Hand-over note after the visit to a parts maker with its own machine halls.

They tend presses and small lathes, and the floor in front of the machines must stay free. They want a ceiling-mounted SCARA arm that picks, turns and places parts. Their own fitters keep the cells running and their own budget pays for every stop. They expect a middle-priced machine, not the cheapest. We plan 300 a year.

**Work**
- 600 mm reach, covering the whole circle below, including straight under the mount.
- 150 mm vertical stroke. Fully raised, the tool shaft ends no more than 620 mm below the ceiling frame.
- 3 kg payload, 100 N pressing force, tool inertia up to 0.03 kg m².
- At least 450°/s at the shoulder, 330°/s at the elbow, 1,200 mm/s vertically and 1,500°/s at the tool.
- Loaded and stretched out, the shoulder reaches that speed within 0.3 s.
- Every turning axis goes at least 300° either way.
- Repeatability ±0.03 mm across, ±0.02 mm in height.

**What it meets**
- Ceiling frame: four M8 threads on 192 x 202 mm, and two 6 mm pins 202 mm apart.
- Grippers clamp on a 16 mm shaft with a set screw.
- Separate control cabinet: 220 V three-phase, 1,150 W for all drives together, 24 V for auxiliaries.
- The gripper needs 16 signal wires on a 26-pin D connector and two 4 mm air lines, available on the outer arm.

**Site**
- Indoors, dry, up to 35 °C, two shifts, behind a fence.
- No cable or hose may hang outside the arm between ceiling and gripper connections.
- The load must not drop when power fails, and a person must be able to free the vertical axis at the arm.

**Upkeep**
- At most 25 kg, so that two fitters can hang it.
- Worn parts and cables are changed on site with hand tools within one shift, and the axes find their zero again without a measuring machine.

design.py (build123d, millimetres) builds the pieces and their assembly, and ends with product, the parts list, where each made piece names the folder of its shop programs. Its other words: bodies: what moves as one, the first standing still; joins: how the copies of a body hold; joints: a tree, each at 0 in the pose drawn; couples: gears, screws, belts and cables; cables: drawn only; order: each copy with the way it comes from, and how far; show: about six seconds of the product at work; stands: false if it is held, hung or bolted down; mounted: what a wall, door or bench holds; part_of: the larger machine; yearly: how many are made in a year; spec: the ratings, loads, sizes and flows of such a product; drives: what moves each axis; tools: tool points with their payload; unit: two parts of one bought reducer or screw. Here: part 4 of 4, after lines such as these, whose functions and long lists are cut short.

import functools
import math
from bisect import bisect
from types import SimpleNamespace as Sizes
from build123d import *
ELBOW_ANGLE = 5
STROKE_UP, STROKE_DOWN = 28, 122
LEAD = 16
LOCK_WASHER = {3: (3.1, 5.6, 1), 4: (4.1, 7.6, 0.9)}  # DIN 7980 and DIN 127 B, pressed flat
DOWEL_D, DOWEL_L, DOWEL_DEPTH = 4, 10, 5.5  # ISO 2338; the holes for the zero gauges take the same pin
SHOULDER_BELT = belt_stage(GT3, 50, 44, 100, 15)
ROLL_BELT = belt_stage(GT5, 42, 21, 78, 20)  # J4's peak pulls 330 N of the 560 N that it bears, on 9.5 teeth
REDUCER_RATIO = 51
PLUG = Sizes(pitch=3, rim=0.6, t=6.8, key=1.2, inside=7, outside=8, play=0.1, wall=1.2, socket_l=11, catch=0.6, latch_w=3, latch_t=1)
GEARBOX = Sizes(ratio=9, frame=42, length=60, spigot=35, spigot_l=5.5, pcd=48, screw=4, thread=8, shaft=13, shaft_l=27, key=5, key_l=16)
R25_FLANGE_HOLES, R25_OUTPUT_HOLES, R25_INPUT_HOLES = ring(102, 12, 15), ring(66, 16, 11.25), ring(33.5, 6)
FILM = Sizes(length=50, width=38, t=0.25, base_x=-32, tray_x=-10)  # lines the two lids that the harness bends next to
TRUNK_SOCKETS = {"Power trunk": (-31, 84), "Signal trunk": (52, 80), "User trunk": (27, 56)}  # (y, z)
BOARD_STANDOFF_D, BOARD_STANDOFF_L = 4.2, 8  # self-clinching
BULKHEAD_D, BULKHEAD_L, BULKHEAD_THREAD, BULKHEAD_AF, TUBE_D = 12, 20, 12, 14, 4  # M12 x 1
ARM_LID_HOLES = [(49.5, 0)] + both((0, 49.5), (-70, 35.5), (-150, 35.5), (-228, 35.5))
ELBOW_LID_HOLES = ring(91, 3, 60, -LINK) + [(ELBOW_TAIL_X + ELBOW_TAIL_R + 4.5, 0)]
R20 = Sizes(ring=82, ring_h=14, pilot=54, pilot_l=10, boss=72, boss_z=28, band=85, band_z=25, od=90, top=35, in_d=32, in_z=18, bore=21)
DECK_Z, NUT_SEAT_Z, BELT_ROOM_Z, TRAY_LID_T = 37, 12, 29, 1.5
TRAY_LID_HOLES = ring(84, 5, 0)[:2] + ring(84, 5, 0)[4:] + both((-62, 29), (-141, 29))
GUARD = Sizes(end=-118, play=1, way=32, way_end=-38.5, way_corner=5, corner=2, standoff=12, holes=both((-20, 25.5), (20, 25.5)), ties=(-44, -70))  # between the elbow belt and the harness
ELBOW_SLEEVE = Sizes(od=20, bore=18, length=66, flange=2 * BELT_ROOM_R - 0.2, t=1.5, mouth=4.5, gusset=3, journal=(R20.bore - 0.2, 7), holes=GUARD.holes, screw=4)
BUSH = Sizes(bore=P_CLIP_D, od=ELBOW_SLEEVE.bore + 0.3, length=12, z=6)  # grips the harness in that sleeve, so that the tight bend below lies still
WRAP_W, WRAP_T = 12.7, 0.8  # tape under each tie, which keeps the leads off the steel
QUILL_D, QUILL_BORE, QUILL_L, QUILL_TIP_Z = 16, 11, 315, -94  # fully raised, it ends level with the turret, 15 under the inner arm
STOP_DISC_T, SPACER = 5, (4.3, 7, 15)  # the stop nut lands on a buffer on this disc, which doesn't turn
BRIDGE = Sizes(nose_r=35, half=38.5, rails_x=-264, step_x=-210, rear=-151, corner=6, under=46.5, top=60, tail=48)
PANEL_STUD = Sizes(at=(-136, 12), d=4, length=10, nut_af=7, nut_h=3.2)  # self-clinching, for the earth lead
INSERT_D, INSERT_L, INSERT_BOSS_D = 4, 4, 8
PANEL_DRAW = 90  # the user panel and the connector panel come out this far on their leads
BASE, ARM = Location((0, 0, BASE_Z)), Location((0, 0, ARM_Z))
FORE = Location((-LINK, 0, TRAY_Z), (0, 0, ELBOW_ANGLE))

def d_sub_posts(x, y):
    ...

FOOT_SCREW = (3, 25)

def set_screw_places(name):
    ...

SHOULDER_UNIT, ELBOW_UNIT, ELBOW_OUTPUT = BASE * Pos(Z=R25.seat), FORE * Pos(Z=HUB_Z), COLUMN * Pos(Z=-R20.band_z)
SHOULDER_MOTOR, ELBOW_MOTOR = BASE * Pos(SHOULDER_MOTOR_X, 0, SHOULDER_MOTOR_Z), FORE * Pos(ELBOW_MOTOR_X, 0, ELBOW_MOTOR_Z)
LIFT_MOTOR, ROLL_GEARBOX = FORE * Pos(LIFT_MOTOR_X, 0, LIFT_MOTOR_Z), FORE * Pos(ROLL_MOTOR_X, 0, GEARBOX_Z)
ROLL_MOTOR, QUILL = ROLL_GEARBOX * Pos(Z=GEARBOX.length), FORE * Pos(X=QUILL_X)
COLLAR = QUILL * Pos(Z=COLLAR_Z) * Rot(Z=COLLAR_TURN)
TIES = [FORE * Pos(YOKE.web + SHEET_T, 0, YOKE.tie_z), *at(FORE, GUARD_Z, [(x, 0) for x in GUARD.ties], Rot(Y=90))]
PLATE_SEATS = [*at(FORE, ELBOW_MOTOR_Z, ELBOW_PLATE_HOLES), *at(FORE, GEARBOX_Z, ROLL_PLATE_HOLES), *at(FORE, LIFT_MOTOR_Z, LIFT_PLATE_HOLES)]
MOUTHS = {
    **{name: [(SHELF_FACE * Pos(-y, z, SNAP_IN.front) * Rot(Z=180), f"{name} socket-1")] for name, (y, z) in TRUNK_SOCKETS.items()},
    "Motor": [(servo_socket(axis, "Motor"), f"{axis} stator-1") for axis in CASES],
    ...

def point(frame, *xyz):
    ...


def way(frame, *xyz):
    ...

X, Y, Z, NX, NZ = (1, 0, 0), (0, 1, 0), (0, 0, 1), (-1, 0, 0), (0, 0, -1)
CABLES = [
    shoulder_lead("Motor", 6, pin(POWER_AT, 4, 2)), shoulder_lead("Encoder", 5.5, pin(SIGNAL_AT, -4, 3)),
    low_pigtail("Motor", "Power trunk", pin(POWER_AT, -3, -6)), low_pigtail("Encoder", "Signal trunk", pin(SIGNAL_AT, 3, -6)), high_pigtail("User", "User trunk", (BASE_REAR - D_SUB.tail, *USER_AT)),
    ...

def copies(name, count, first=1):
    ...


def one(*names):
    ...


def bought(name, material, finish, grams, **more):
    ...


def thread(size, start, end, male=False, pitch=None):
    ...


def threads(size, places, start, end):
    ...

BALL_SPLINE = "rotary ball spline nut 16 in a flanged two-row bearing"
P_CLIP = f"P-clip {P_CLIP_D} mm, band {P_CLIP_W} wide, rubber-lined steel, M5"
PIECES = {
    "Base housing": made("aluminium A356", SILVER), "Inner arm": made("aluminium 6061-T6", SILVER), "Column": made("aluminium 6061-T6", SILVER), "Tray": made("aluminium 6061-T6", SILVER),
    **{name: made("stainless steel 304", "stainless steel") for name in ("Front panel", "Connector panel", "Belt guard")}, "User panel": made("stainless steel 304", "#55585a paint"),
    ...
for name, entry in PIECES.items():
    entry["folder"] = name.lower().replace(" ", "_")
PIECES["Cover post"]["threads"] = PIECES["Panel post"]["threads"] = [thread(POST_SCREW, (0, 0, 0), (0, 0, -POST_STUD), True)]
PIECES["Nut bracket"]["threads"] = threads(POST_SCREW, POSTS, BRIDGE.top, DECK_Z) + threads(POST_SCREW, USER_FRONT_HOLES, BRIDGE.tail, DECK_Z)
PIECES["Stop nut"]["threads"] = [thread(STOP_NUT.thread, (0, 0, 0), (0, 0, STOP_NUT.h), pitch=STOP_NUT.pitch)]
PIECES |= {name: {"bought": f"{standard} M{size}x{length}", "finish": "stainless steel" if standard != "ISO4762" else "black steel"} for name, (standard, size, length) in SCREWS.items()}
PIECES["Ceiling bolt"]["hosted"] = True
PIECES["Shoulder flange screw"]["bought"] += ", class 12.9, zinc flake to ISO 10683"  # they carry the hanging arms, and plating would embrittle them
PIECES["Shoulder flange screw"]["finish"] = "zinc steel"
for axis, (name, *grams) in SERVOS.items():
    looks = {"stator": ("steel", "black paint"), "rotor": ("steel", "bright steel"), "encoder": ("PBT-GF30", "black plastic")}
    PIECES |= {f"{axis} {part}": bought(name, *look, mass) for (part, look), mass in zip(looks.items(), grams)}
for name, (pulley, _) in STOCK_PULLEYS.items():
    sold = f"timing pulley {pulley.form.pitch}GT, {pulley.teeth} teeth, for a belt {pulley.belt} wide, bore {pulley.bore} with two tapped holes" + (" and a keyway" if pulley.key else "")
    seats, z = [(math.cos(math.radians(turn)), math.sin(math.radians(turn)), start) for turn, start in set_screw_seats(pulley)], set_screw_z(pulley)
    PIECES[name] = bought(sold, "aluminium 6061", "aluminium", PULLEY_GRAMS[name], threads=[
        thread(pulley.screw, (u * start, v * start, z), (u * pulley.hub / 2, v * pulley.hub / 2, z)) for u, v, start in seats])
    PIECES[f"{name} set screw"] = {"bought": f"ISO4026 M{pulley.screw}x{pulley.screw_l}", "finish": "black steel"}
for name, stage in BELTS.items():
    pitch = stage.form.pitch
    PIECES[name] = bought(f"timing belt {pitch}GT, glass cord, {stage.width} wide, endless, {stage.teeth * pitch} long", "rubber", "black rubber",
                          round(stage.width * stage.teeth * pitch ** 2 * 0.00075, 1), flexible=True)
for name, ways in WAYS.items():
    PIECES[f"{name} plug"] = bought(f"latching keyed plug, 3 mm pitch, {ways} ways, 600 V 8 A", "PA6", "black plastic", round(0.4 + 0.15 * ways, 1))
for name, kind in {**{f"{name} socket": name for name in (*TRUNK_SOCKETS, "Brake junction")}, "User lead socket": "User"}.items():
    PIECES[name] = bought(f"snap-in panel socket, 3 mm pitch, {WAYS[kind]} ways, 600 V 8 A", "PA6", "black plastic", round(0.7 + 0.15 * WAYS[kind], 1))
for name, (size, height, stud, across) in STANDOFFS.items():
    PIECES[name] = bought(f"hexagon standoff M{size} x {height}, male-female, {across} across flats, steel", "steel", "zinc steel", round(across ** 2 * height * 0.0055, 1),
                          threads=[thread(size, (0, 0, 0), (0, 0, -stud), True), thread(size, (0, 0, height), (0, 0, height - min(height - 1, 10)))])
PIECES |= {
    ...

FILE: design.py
    "Spline nut bearing": bought(BALL_SPLINE, "bearing steel", "bright steel", 160),
    "Dowel": {"bought": f"ISO2338 {DOWEL_D}x{DOWEL_L}"}, "Insert": {"bought": f"INSERT M3x{INSERT_L}"},
    "Ceiling washer": {"bought": "ISO7089 M8"}, "Pillar washer": {"bought": "ISO7089 M5"}, "Plate washer": {"bought": "ISO7089 M4"},
    "Spacer": bought("round spacer {} x {} x {}, steel".format(*SPACER), "steel", "zinc steel", 2.8),
    "Panel stud": {"bought": f"STUD M{PANEL_STUD.d}x{PANEL_STUD.length}", "material": "stainless steel 420", "finish": "stainless steel"},  # the hardened type, for stainless sheet to 92 HRB
    "Stud nut": {"bought": f"ISO4032 M{PANEL_STUD.d}"},
    "Power socket": bought("circular flange socket, shell 28, keyed, 20 pins, 400 V 15 A", "zinc", "black paint", 55),
    "Encoder socket": bought("circular flange socket, shell 28, keyed, 24 pins, 250 V 5 A", "zinc", "black paint", 55),
    "User socket": bought("D-sub socket, DA shell, 26 pins high density, 3 A, with M3 nuts", "steel", "zinc steel", 10, threads=threads(3, d_sub_posts(0, 0), 0, -5)),
    "Air fitting": bought("push-in bulkhead union for 4 mm air tube, M12 x 1, 10 bar", "brass", "nickel", 11, threads=[thread(BULKHEAD_D, (0, 0, 0), (0, 0, -12), True, 1)]),
    "Brake button": bought("push button 12 mm, momentary, flush, 24 V 2 A", "stainless steel", "stainless steel", 9, threads=[thread(BULKHEAD_D, (0, 0, 0), (0, 0, -12), True, 1)]),
    "Panel nut": bought("thin hexagon nut M12 x 1, 14 across flats, for panel fittings", "brass", "nickel", 1.5, threads=[thread(BULKHEAD_D, (0, 0, 0), (0, 0, -3), False, 1)]),
    "Lock washer": bought("spring lock washer M4, DIN 127 B, 4.1 x 7.6 x 0.9", "spring steel", "zinc steel", 0.2),
    "Column foot screw": bought("socket cap screw M{} x {}, class 12.9, zinc flake to ISO 10683, with a captive lock washer (SEMS)".format(*FOOT_SCREW), "steel", "zinc steel", 1.7,
                                threads=[thread(FOOT_SCREW[0], (0, 0, LOCK_WASHER[3][2] - FOOT_SCREW[1]), (0, 0, -6), True)]),
    "Socket nut": {"bought": "ISO10511 M3"}, "Clip nut": {"bought": "CLINCH M5"}, "Earth nut": {"bought": "CLINCH M4"}, "Board standoff": {"bought": f"STANDOFF M3x{BOARD_STANDOFF_L}"},
    "Earth lug": bought("crimp ring terminal for an M4 stud, 1.5 mm2, earth", "copper", "tin", 1),
    "Cable clip": bought(P_CLIP, "zinc steel", "zinc steel", 6.6), "Clip lining": bought(P_CLIP, "rubber", "black rubber", 1.6, flexible=True),
    "Grommet": bought("rubber grommet for a 16 mm hole, 16 x 12, 2 mm panel", "rubber", "black rubber", 1.44, flexible=True),
    "Cable tie": bought("nylon cable tie 3.6 wide, drawn closed", "PA6", "black plastic", 1, flexible=True),
    "Chafe wrap": bought(f"self-fusing silicone insulating tape, {WRAP_W} wide, two turns, drawn wound", "silicone", "grey rubber", 0.8, flexible=True),
    "Harness bush": bought(f"slit rubber cable bush for a bore of {ELBOW_SLEEVE.bore}, {BUSH.bore} inside, {BUSH.length} long", "rubber NBR", "black rubber", 1.3, flexible=True),
    "Lid film": bought(f"self-adhesive polyester insulating film, {FILM.t} thick, {FILM.length} x {FILM.width}", "PET", "white plastic", 0.7),
}


def put(names, heading=Z, travel=60, frame=BASE):
    return {"put": names, "from": way(frame, *heading), "travel": travel}


def belt_on(name):
    return {"put": one(name), "in_place": "wound"}  # an endless belt is hung slack over its pulleys, and drawn tight by its slotted plate


def reducer_parts(axis):
    return one(*[f"{axis} {part}" for part in ("reducer housing", "reducer output", "wave generator", "flexspline", "bearing rollers", "input seal", "output seal")])


def pulley_parts(name):
    return one(name) + copies(f"{name} set screw", 2)


def lock(name):
    """A pulley's two set screws, each driven from its own side."""
    return [put([screw], Z, 25, place) for screw, place in zip(copies(f"{name} set screw", 2), set_screw_places(name))]


def one_by_one(names, heading, travel=60, frame=BASE):
    return [put([name], heading, travel, frame) for name in names]


def plug_in(name, *numbers):
    return [put([f"{name} plug-{k}"], Z, PLUG.inside + 3, MOUTHS[name][k - 1][0]) for k in numbers]


def motor_group(axis, *fasteners):
    """A servo on its plate with its pinion, built on the bench."""
    parts = [f"{axis} {part}" for part in ("stator", "rotor", "brake", "encoder") if f"{axis} {part}" in PIECES]
    frame, turn = (BASE, SHOULDER_BELT.phase) if axis == "Shoulder" else (FORE, 0)
    key = [put(one(f"{axis} key"), X, 10, frame * Rot(Z=turn))] if f"{axis} key" in PIECES else []
    return {"group": f"{axis} motor", "steps": [{"put": one(*parts)}, *key, put(one(f"{axis} motor plate"), NZ), *[put(names, Z, 110) for names in fasteners],
                                                put(one(f"{axis} pinion"), NZ), *lock(f"{axis} pinion")]}


def fitted_panel(name, k, outward, frame, more):
    """A panel with its D socket and air fittings."""
    inward = [-v for v in outward]
    return {"group": name, "steps": [{"put": one(name)}, put([f"User socket-{k}"], inward, 20, frame), put(copies("Jack post", 2, 2 * k - 1), outward, 20, frame),
                                     put(copies("Air fitting", 2, 2 * k - 1), outward, 30, frame), put(copies("Panel nut", 2, 2 * k - 1), inward, 30, frame), *more]}


def lined_lid(name, k, inward):
    return {"group": name, "steps": [{"put": one(name)}, put([f"Lid film-{k}"], inward, 10)]}


ORDER = [
    {"put": one("Base housing")},
    put(reducer_parts("Shoulder"), NZ), put(copies("Shoulder flange screw", 12), NZ),
    put(one("Shoulder pulley"), Z, 130), put(copies("Shoulder pulley screw", 6), Z, 130), put(copies("Motor pillar", 4), Z, 140),
    motor_group("Shoulder", copies("Shoulder motor screw", 4)), put(["@Shoulder motor"], Z, 140), belt_on("Shoulder belt"),
    put(copies("Pillar washer", 4), Z, 110), put(copies("Pillar screw", 4), Z, 150), *plug_in("Motor", 1), *plug_in("Encoder", 1),
    put(copies("Earth lug", 2), Z, 150), put(copies("Lock washer", 2, 5), Z, 150), put(copies("Earth screw", 2), Z, 150),
    {"group": "base bracket", "steps": [{"put": one("Base bracket")}, put(copies("Board standoff", 4) + one("Clip nut"), X, 12), put(one("Clip standoff", "Grommet"), NX, 12),
                                        put(one(*[f"{name} socket" for name in TRUNK_SOCKETS]), X, 15)]},
    put(["@base bracket"], Z, 140), put(copies("Base bracket screw", 2), Z, 150), put(one("Battery board"), NX), put(copies("Board screw", 4), NX),
    put(one("Inner arm"), NZ), put(copies("Shoulder output screw", len(R25_OUTPUT_HOLES)), NZ, 70), put(one("Shoulder sleeve"), NZ, 130), put(copies("Shoulder sleeve screw", 3), NZ),
    {"group": "outer arm", "steps": [
        {"put": one("Tray")}, put(copies("Dowel", 2, 2), Z, 15),
        put(reducer_parts("Elbow")), put(copies("Hub screw", 8), NZ), put(one("Elbow pulley"), NZ), put(copies("Elbow pulley screw", 6), NZ),
        put(one("Spline nut bearing", "Spline nut"), Z, 70), put(copies("Nut flange screw", 6)), put(one("Roll pulley")), put(copies("Roll pulley screw", 6)), put(one("Buffer"), NZ),
        {"group": "roll drive", "steps": [
            {"put": one("Gearbox housing", "Gearbox output", "Gearbox input")}, put(one("Gearbox key"), X, 10, FORE * Rot(Z=ROLL_BELT.phase)),
            put(one("Roll motor plate"), NZ), put(copies("Gearbox screw", 4), NZ), put(one("Roll pinion"), NZ), *lock("Roll pinion"),
            put(one("Roll stator", "Roll rotor", "Roll encoder")), put(copies("Lock washer", 2), Z, 110), put(copies("Small motor screw", 2), Z, 110), put(one("Gearbox clamp screw"), Y, 40, FORE)]},
        # on the bench, the roll belt is hung between the pinion's flanges, under the open bracket, with the plate at the slack end of its slots;
        # it comes down with the bracket and slides over the roll pulley, which has a lead-in and no flange; then the plate is drawn back and clamped
        {"group": "nut bracket", "steps": [{"put": one("Nut bracket")}, put(["@roll drive"]), put(copies("Plate washer", 4, 5)), put(copies("Small plate screw", 4)), belt_on("Roll belt")]},
        put(["@nut bracket"]), put(copies("Bracket screw", 2) + copies("Bracket tail screw", 2)),
        put(one("Quill", "Screw nut", "Screw nut bearing"), Z, 200), put(one("Lift pulley"), Z, 160), put(copies("Lift pulley screw", 6)),
        motor_group("Lift", copies("Lock washer", 2, 3), copies("Small motor screw", 2, 3)), put(["@Lift motor"], Z, 170), belt_on("Lift belt"),
        put(copies("Spacer", 6)), put(one("Stop disc"), Z, 160), put(copies("Stop disc screw", 6)), put(copies("Plate washer", 4, 9)), put(copies("Small plate screw", 4, 5)),
        put(["Buffer-2"], Z, 150), put(one("Stop nut"), Z, 15), put(one("Stop collar"), NZ), put(one("Collar screw"), Y, 30, COLLAR),
        {"group": "harness bracket", "steps": [{"put": one("Harness bracket")}, put(one("Earth nut"), NX, 10, FORE), put(copies("User lead socket", 2) + one("Brake junction socket"), Z, 15),
                                               *one_by_one(["Earth lug-5", "Earth lug-6", "Lock washer-8", "Earth screw-4"], X, 20, FORE)]},
        put(["@harness bracket"], Z, 200), put(copies("Harness bracket screw", 2)),
        motor_group("Elbow", copies("Elbow motor screw", 4)), put(["@Elbow motor"]), belt_on("Elbow belt"), put(copies("Plate washer", 4)), put(copies("Elbow plate screw", 4)),
        put(copies("Guard standoff", 4), NZ), put(one("Elbow sleeve"), NZ, 90), put(one("Belt guard"), NZ), put(copies("Guard screw", 4), NZ),
        {"group": "column", "steps": [{"put": one("Column")}, put(one("Dowel"), Z, 15)]}, put(["@column"]), put(copies("Column foot screw", 12), Z, 200)]},
    put(["@outer arm"], NZ), put(copies("Column head screw", 8), Z, 75),
    # the finished harness is drawn in from the base, its small plugs one behind the other, with J1 and J2 at zero
    *[step for name in TRUNK_SOCKETS for step in plug_in(name, 1)], put(["Cable clip-3", "Clip lining-3"], NX, 30), put(["Clip screw-3"], NX, 30),
    *[put([f"Cable clip-{k}", f"Clip lining-{k}"], NZ) for k in (1, 2)], put(copies("Clip screw", 2), NZ), *one_by_one(["Earth lug-3", "Earth lug-4", "Lock washer-7", "Earth screw-3"], NZ),
    put(one("Harness bush"), NZ, 30), {"put": copies("Chafe wrap", len(TIES)), "in_place": "wound"}, {"put": copies("Cable tie", len(TIES)), "in_place": "tied"},
    *plug_in("Motor", 2, 3, 4), *plug_in("Encoder", 2, 3, 4), *plug_in("Brake", 1), *plug_in("Brake junction", 1), *plug_in("User", 1, 2),
    put(copies("Cover post", 2) + copies("Panel post", 2), Z, 20),
    lined_lid("Tray lid", 2, Z), put(["@Tray lid"], NZ), put(copies("Tray lid screw", len(TRAY_LID_HOLES)), NZ), put(one("Arm lid"), NZ), put(copies("Arm lid screw", len(ARM_LID_HOLES)), NZ),
    put(one("Elbow lid")), put(copies("Elbow lid screw", len(ELBOW_LID_HOLES))),
    {"group": "cover", "steps": [{"put": one("Cover")}, put(copies("Insert", 2), Z, 15)]}, put(["@cover"], Z, 230), put(copies("Cover screw", 2)),
    # the leads of each panel are drawn out on their service loops and joined to it in the open; the loops fold back as it goes home
    fitted_panel("User panel", 2, Z, FORE, [put(one("Panel stud"), Z, 15), put(one("Brake button"), Z, 30), *one_by_one(["Panel nut-5", "Earth lug-7", "Lock washer-9", "Stud nut-1"], NZ, 30),
                                            *plug_in("Brake", 2)]),
    put(["@User panel"], Z, PANEL_DRAW), put(copies("Insert screw", 2) + copies("User panel screw", 2)),
    fitted_panel("Connector panel", 1, X, BASE, [put(one("Power socket", "Encoder socket"), X), put(copies("Socket screw", 8), X), put(copies("Socket nut", 8), NX, 20)]),
    put(["@Connector panel"], X, PANEL_DRAW), put(copies("Panel screw", 6, 7), X),
    put(one("Front panel"), NX), put(copies("Panel screw", 6), NX), lined_lid("Base lid", 1, NZ), put(["@Base lid"]), put(copies("Base lid screw", 4)),
    put(copies("Ceiling washer", 4), NZ), put(copies("Ceiling bolt", 4), NZ),
]

MOVING = {
    "shoulder input": one("Shoulder wave generator", "Shoulder pulley") + copies("Shoulder pulley screw", 6),
    "shoulder motor": one("Shoulder rotor", "Shoulder key") + pulley_parts("Shoulder pinion"),
    "inner arm": one("Inner arm", "Shoulder reducer output", "Shoulder sleeve", "Arm lid", "Elbow lid", "Column", "Dowel", "Elbow reducer output", "Elbow output seal")
    + copies("Shoulder output screw", len(R25_OUTPUT_HOLES)) + copies("Shoulder sleeve screw", 3) + copies("Cable clip", 2) + copies("Clip lining", 2) + copies("Clip screw", 2)
    + copies("Arm lid screw", len(ARM_LID_HOLES)) + copies("Elbow lid screw", len(ELBOW_LID_HOLES)) + copies("Column head screw", 8) + copies("Column foot screw", 12)
    + copies("Earth lug", 2, 3) + ["Lock washer-7", "Earth screw-3"],
    "outer arm": one("Tray", "Tray lid", "Elbow reducer housing", "Elbow motor plate", "Elbow stator", "Elbow encoder", "Nut bracket", "Spline nut bearing", "Screw nut bearing", "Gearbox housing",
                     "Roll stator", "Roll encoder", "Lift stator", "Lift brake", "Lift encoder", "Elbow belt", "Roll belt", "Lift belt", "Elbow sleeve", "Stop disc",
                     "Elbow flexspline", "Elbow bearing rollers", "Elbow input seal", "Harness bracket", "Cover", "User panel", "Brake button", "Panel stud", "Stud nut",
                     "Lift motor plate", "Roll motor plate", "Belt guard", "Earth nut", "Harness bush", "Brake junction socket", "Brake junction plug")
    + ["User socket-2", "Earth screw-4", "Buffer-2", "Lid film-2"] + copies("Chafe wrap", len(TIES))
    + copies("Earth lug", 3, 5) + copies("Lock washer", 4) + copies("Lock washer", 2, 8) + copies("Guard standoff", 4) + copies("Guard screw", 4) + copies("Panel post", 2)
    + copies("Hub screw", 8) + copies("Plate washer", len(PLATE_SEATS)) + copies("Elbow plate screw", 4) + copies("Elbow motor screw", 4) + copies("Tray lid screw", len(TRAY_LID_HOLES)) + copies("Dowel", 2, 2)
    + copies("Bracket screw", 2) + copies("Bracket tail screw", 2) + copies("Nut flange screw", 6) + copies("Gearbox screw", 4) + copies("Small plate screw", 8) + copies("Small motor screw", 4)
    + copies("Spacer", 6) + copies("Stop disc screw", 6) + copies("Harness bracket screw", 2) + copies("Cover post", 2) + copies("Insert", 2) + copies("Cover screw", 2) + copies("Insert screw", 2)
    + copies("User panel screw", 2) + copies("Jack post", 2, 3) + copies("Air fitting", 2, 3) + copies("Panel nut", 3, 3) + copies("Cable tie", len(TIES))
    + copies("Motor plug", 3, 2) + copies("Encoder plug", 3, 2) + copies("Brake plug", 2) + copies("User plug", 2) + copies("User lead socket", 2),
    "elbow input": one("Elbow wave generator", "Elbow pulley") + copies("Elbow pulley screw", 6),
    "elbow motor": one("Elbow rotor", "Elbow key") + pulley_parts("Elbow pinion"),
    "spline nut": one("Spline nut", "Roll pulley", "Buffer") + copies("Roll pulley screw", 6),
    "gearbox output": one("Gearbox output", "Gearbox key") + pulley_parts("Roll pinion"),
    "roll motor": one("Roll rotor", "Gearbox input", "Gearbox clamp screw"),
    "quill": one("Quill", "Stop collar", "Collar screw", "Stop nut"),
    "screw nut": one("Screw nut", "Lift pulley") + copies("Lift pulley screw", 6),
    "lift motor": one("Lift rotor") + pulley_parts("Lift pinion"),
}


def hinge(name, on, moves, place, **more):
    return {"name": name, "type": "hinge", "on": on, "moves": moves, "at": point(place, 0, 0, 0), "axis": [0, 0, 1], **more}


def belt_couple(follows, drive, driver, follower, belt):
    return {"follows": follows, "drive": drive, "between": one(driver, follower), "belt": f"{belt}-1"}


product = {
    "name": "Ceiling-hung SCARA robot, 600 mm reach",
    "yearly": 300,
    "pieces": PIECES,
    "bodies": {"base": one("Base housing"), **MOVING},
    "joins": [["Dowel-1", "Column-1", "press"], ["Dowel-2", "Tray-1", "press"], ["Dowel-3", "Tray-1", "press"],
              ["Stop collar-1", "Quill-1", "clamp"], ["Gearbox input-1", "Roll rotor-1", "clamp"], ["Buffer-1", "Spline nut-1", "glue"], ["Buffer-2", "Stop disc-1", "glue"],
              ["Insert-1", "Cover-1", "press"], ["Insert-2", "Cover-1", "press"],  # knurled and set hot
              *[[name, "Base bracket-1", "press"] for name in copies("Board standoff", 4) + one("Clip nut")],  # the sheet flows into their undercuts
              ["Earth nut-1", "Harness bracket-1", "press"], ["Panel stud-1", "User panel-1", "press"],
              *[[f"{name} plug-{k}", holder, "snap"] for name, mouths in MOUTHS.items() for k, (_, holder) in enumerate(mouths, 1)],
              *[[f"{name} socket-1", "Base bracket-1", "snap"] for name in TRUNK_SOCKETS], *[[name, "Harness bracket-1", "snap"] for name in copies("User lead socket", 2) + one("Brake junction socket")],
              ["Harness bush-1", "Elbow sleeve-1", "press"], ["Lid film-1", "Base lid-1", "glue"], ["Lid film-2", "Tray lid-1", "glue"],
              *[[tie, tape, "tie"] for tie, tape in zip(copies("Cable tie", len(TIES)), copies("Chafe wrap", len(TIES)))],
              ["Cable tie-1", "Harness bracket-1", "tie"], *[[name, "Belt guard-1", "tie"] for name in copies("Cable tie", len(GUARD.ties), 2)]],
    "joints": [
        hinge("J1", "base", "inner arm", SHOULDER_UNIT, range=[-360, 360]),
        hinge("shoulder input", "base", "shoulder input", SHOULDER_UNIT), hinge("shoulder motor", "base", "shoulder motor", SHOULDER_MOTOR),
        hinge("J2", "inner arm", "outer arm", ELBOW_UNIT * Pos(Z=R20.band_z), range=[-360 - ELBOW_ANGLE, 360 - ELBOW_ANGLE]),
        hinge("elbow input", "outer arm", "elbow input", ELBOW_UNIT), hinge("elbow motor", "outer arm", "elbow motor", ELBOW_MOTOR),
        hinge("J4", "outer arm", "spline nut", QUILL * Pos(Z=NUT_SEAT_Z), range=[-360, 360]),
        hinge("gearbox output", "outer arm", "gearbox output", ROLL_GEARBOX), hinge("roll motor", "outer arm", "roll motor", ROLL_MOTOR),
        hinge("J3", "spline nut", "quill", QUILL * Pos(Z=NUT_SEAT_Z), range=[-STROKE_DOWN, STROKE_UP]) | {"type": "slide"},
        hinge("screw nut", "outer arm", "screw nut", QUILL * Pos(Z=BRIDGE.top)), hinge("lift motor", "outer arm", "lift motor", LIFT_MOTOR),
    ],
    "couples": [
        {"follows": "shoulder input", "drive": "J1", "ratio": REDUCER_RATIO, "between": one("Shoulder wave generator", "Shoulder reducer output"), "unit": True},
        belt_couple("shoulder motor", "shoulder input", "Shoulder pulley", "Shoulder pinion", "Shoulder belt"),
        {"follows": "elbow input", "drive": "J2", "ratio": -REDUCER_RATIO, "between": one("Elbow wave generator", "Elbow reducer output"), "unit": True},
        belt_couple("elbow motor", "elbow input", "Elbow pulley", "Elbow pinion", "Elbow belt"),
        belt_couple("gearbox output", "J4", "Roll pulley", "Roll pinion", "Roll belt"),
        {"follows": "roll motor", "drive": "gearbox output", "ratio": GEARBOX.ratio, "between": one("Gearbox input", "Gearbox output"), "unit": True},
        {"follows": "screw nut", "drive": "J3", "ratio": -360 / LEAD, "between": one("Screw nut", "Quill"), "unit": True},  # it also follows J4 turn for turn, to keep the height
        belt_couple("lift motor", "screw nut", "Lift pulley", "Lift pinion", "Lift belt"),
    ],
    "drives": [  # the controller holds J1 and J2 to their reducers' ratings, and J4 to 11 N m, which its gearbox and belt bear
        {"joint": "J1", "by": one("Shoulder stator", "Shoulder rotor"), "rated": 51, "peak": 127, "speed": 517.6},
        {"joint": "J2", "by": one("Elbow stator", "Elbow rotor"), "rated": 33, "peak": 73, "speed": 374.3},
        {"joint": "J3", "by": one("Lift stator", "Lift rotor"), "rated": 100, "peak": 300, "speed": 1333, "brake": True, "with": "J4"},
        {"joint": "J4", "by": one("Roll stator", "Roll rotor"), "rated": 4.6, "peak": 11, "speed": 1666},
    ],
    "tools": [{"on": "Quill-1", "at": point(QUILL, 0, 0, QUILL_TIP_Z), "payload_kg": 3}],
    # Rails, all from the controller's cabinet, whose drives trip on overload. Its two-channel stop brakes all axes by their motors, then cuts the drives and lets J3's brake close:
    #   220 V three-phase from four servo drives, power socket: J1 4.2 A (peak 13 for a second), 4 x 0.75 mm2; J2 1.6 A (peak 5), J3 and J4 1.1 A (peak 3.3),
    #     4 x 0.3 mm2 each, by the power trunk plug; orange, each with its earth core
    #   24 V 0.3 A from the brake output, apart from the 220 V: encoder socket, signal trunk plug, 3 x 0.2 mm2 to the brake junction's three ways; black.
    #     From its socket: way 1 (24 V) to the coil; way 2 (switched return), a double crimp, to the coil's other end and to the button; way 3 (0 V) to the button's other side.
    #     The button thus bridges the controller's switch, and releases the brake by hand
    #   5 V 0.2 A to each of the four encoders with its serial pair, encoder socket and signal trunk plug; white
    #   3.6 V 0.1 mA from the battery board's cell, red lead to the encoder socket's battery pins, where the four encoder leads take it
    #   24 V 2 A user supply and signals between the two D sockets, 2 x 8 x 0.2 mm2, by the user trunk plug and the two user plugs; grey. Two 4 mm air tubes; blue
    #   Earth, 1.5 mm2, from the power socket to the base, and on to studs in the inner arm, on the harness bracket and under the user panel; yellow
    # The harness plugs in at both ends. Every lead is a loose, greased PUR jacket (wall 0.4 for the 220 V, else 0.3) in which fine-stranded ETFE cores slide, so the 220 V has
    #   two insulations of its own; at the joints and ties the jackets meet only acetal, rubber, tape or film. Each lead is drawn as one round
    # An encoder lead has no screen round the whole: only its serial pair is screened, 1.7 across, by copper tinsel on polyester yarn laid at 10 degrees; four cores of 0.1 mm2 lie loose beside it
    # A turn either way spreads over 340 or more from clip to clip at J1, and over 355 or more from clip to bush at J2: 1.2 % of shear in a core's insulation, 0.07 % in its strands,
    #   and 1.4 % at a screen, which an 8 mm torsion cable has at 200 degrees a metre; the outer leads' helix is 2 longer, which the crook gives
    "cables": CABLES,
    "order": ORDER,
    "show": [{"move": {"J3": -120}, "seconds": 0.6}, {"move": {"J3": 20}, "seconds": 0.5}, {"move": {"J1": 50, "J2": 115, "J4": -165}, "seconds": 1.2},
             {"move": {"J3": -120}, "seconds": 0.5}, {"move": {"J3": 20}, "seconds": 0.5}, {"move": {"J1": -30, "J2": 255, "J4": 200}, "seconds": 1.4},
             {"move": {"J3": -100}, "seconds": 0.5}, {"move": {"J3": 0}, "seconds": 0.4}, {"move": {"J1": 0, "J2": 0, "J4": 0}, "seconds": 1.4}],
    "stands": False,
    "mounted": one("Base housing") + copies("Ceiling bolt", 4),
    "part_of": "ceiling frame of a work cell",  # a machine of its own, bolted into that frame and guarded by the cell's fence
    "spec": {"grams": 21500, "volts": 220, "watts": 1150, "loads": [{"on": "Quill-1", "newtons": 100, "way": [0, 0, 1], "at": point(QUILL, 0, 0, QUILL_TIP_Z)}]},
}
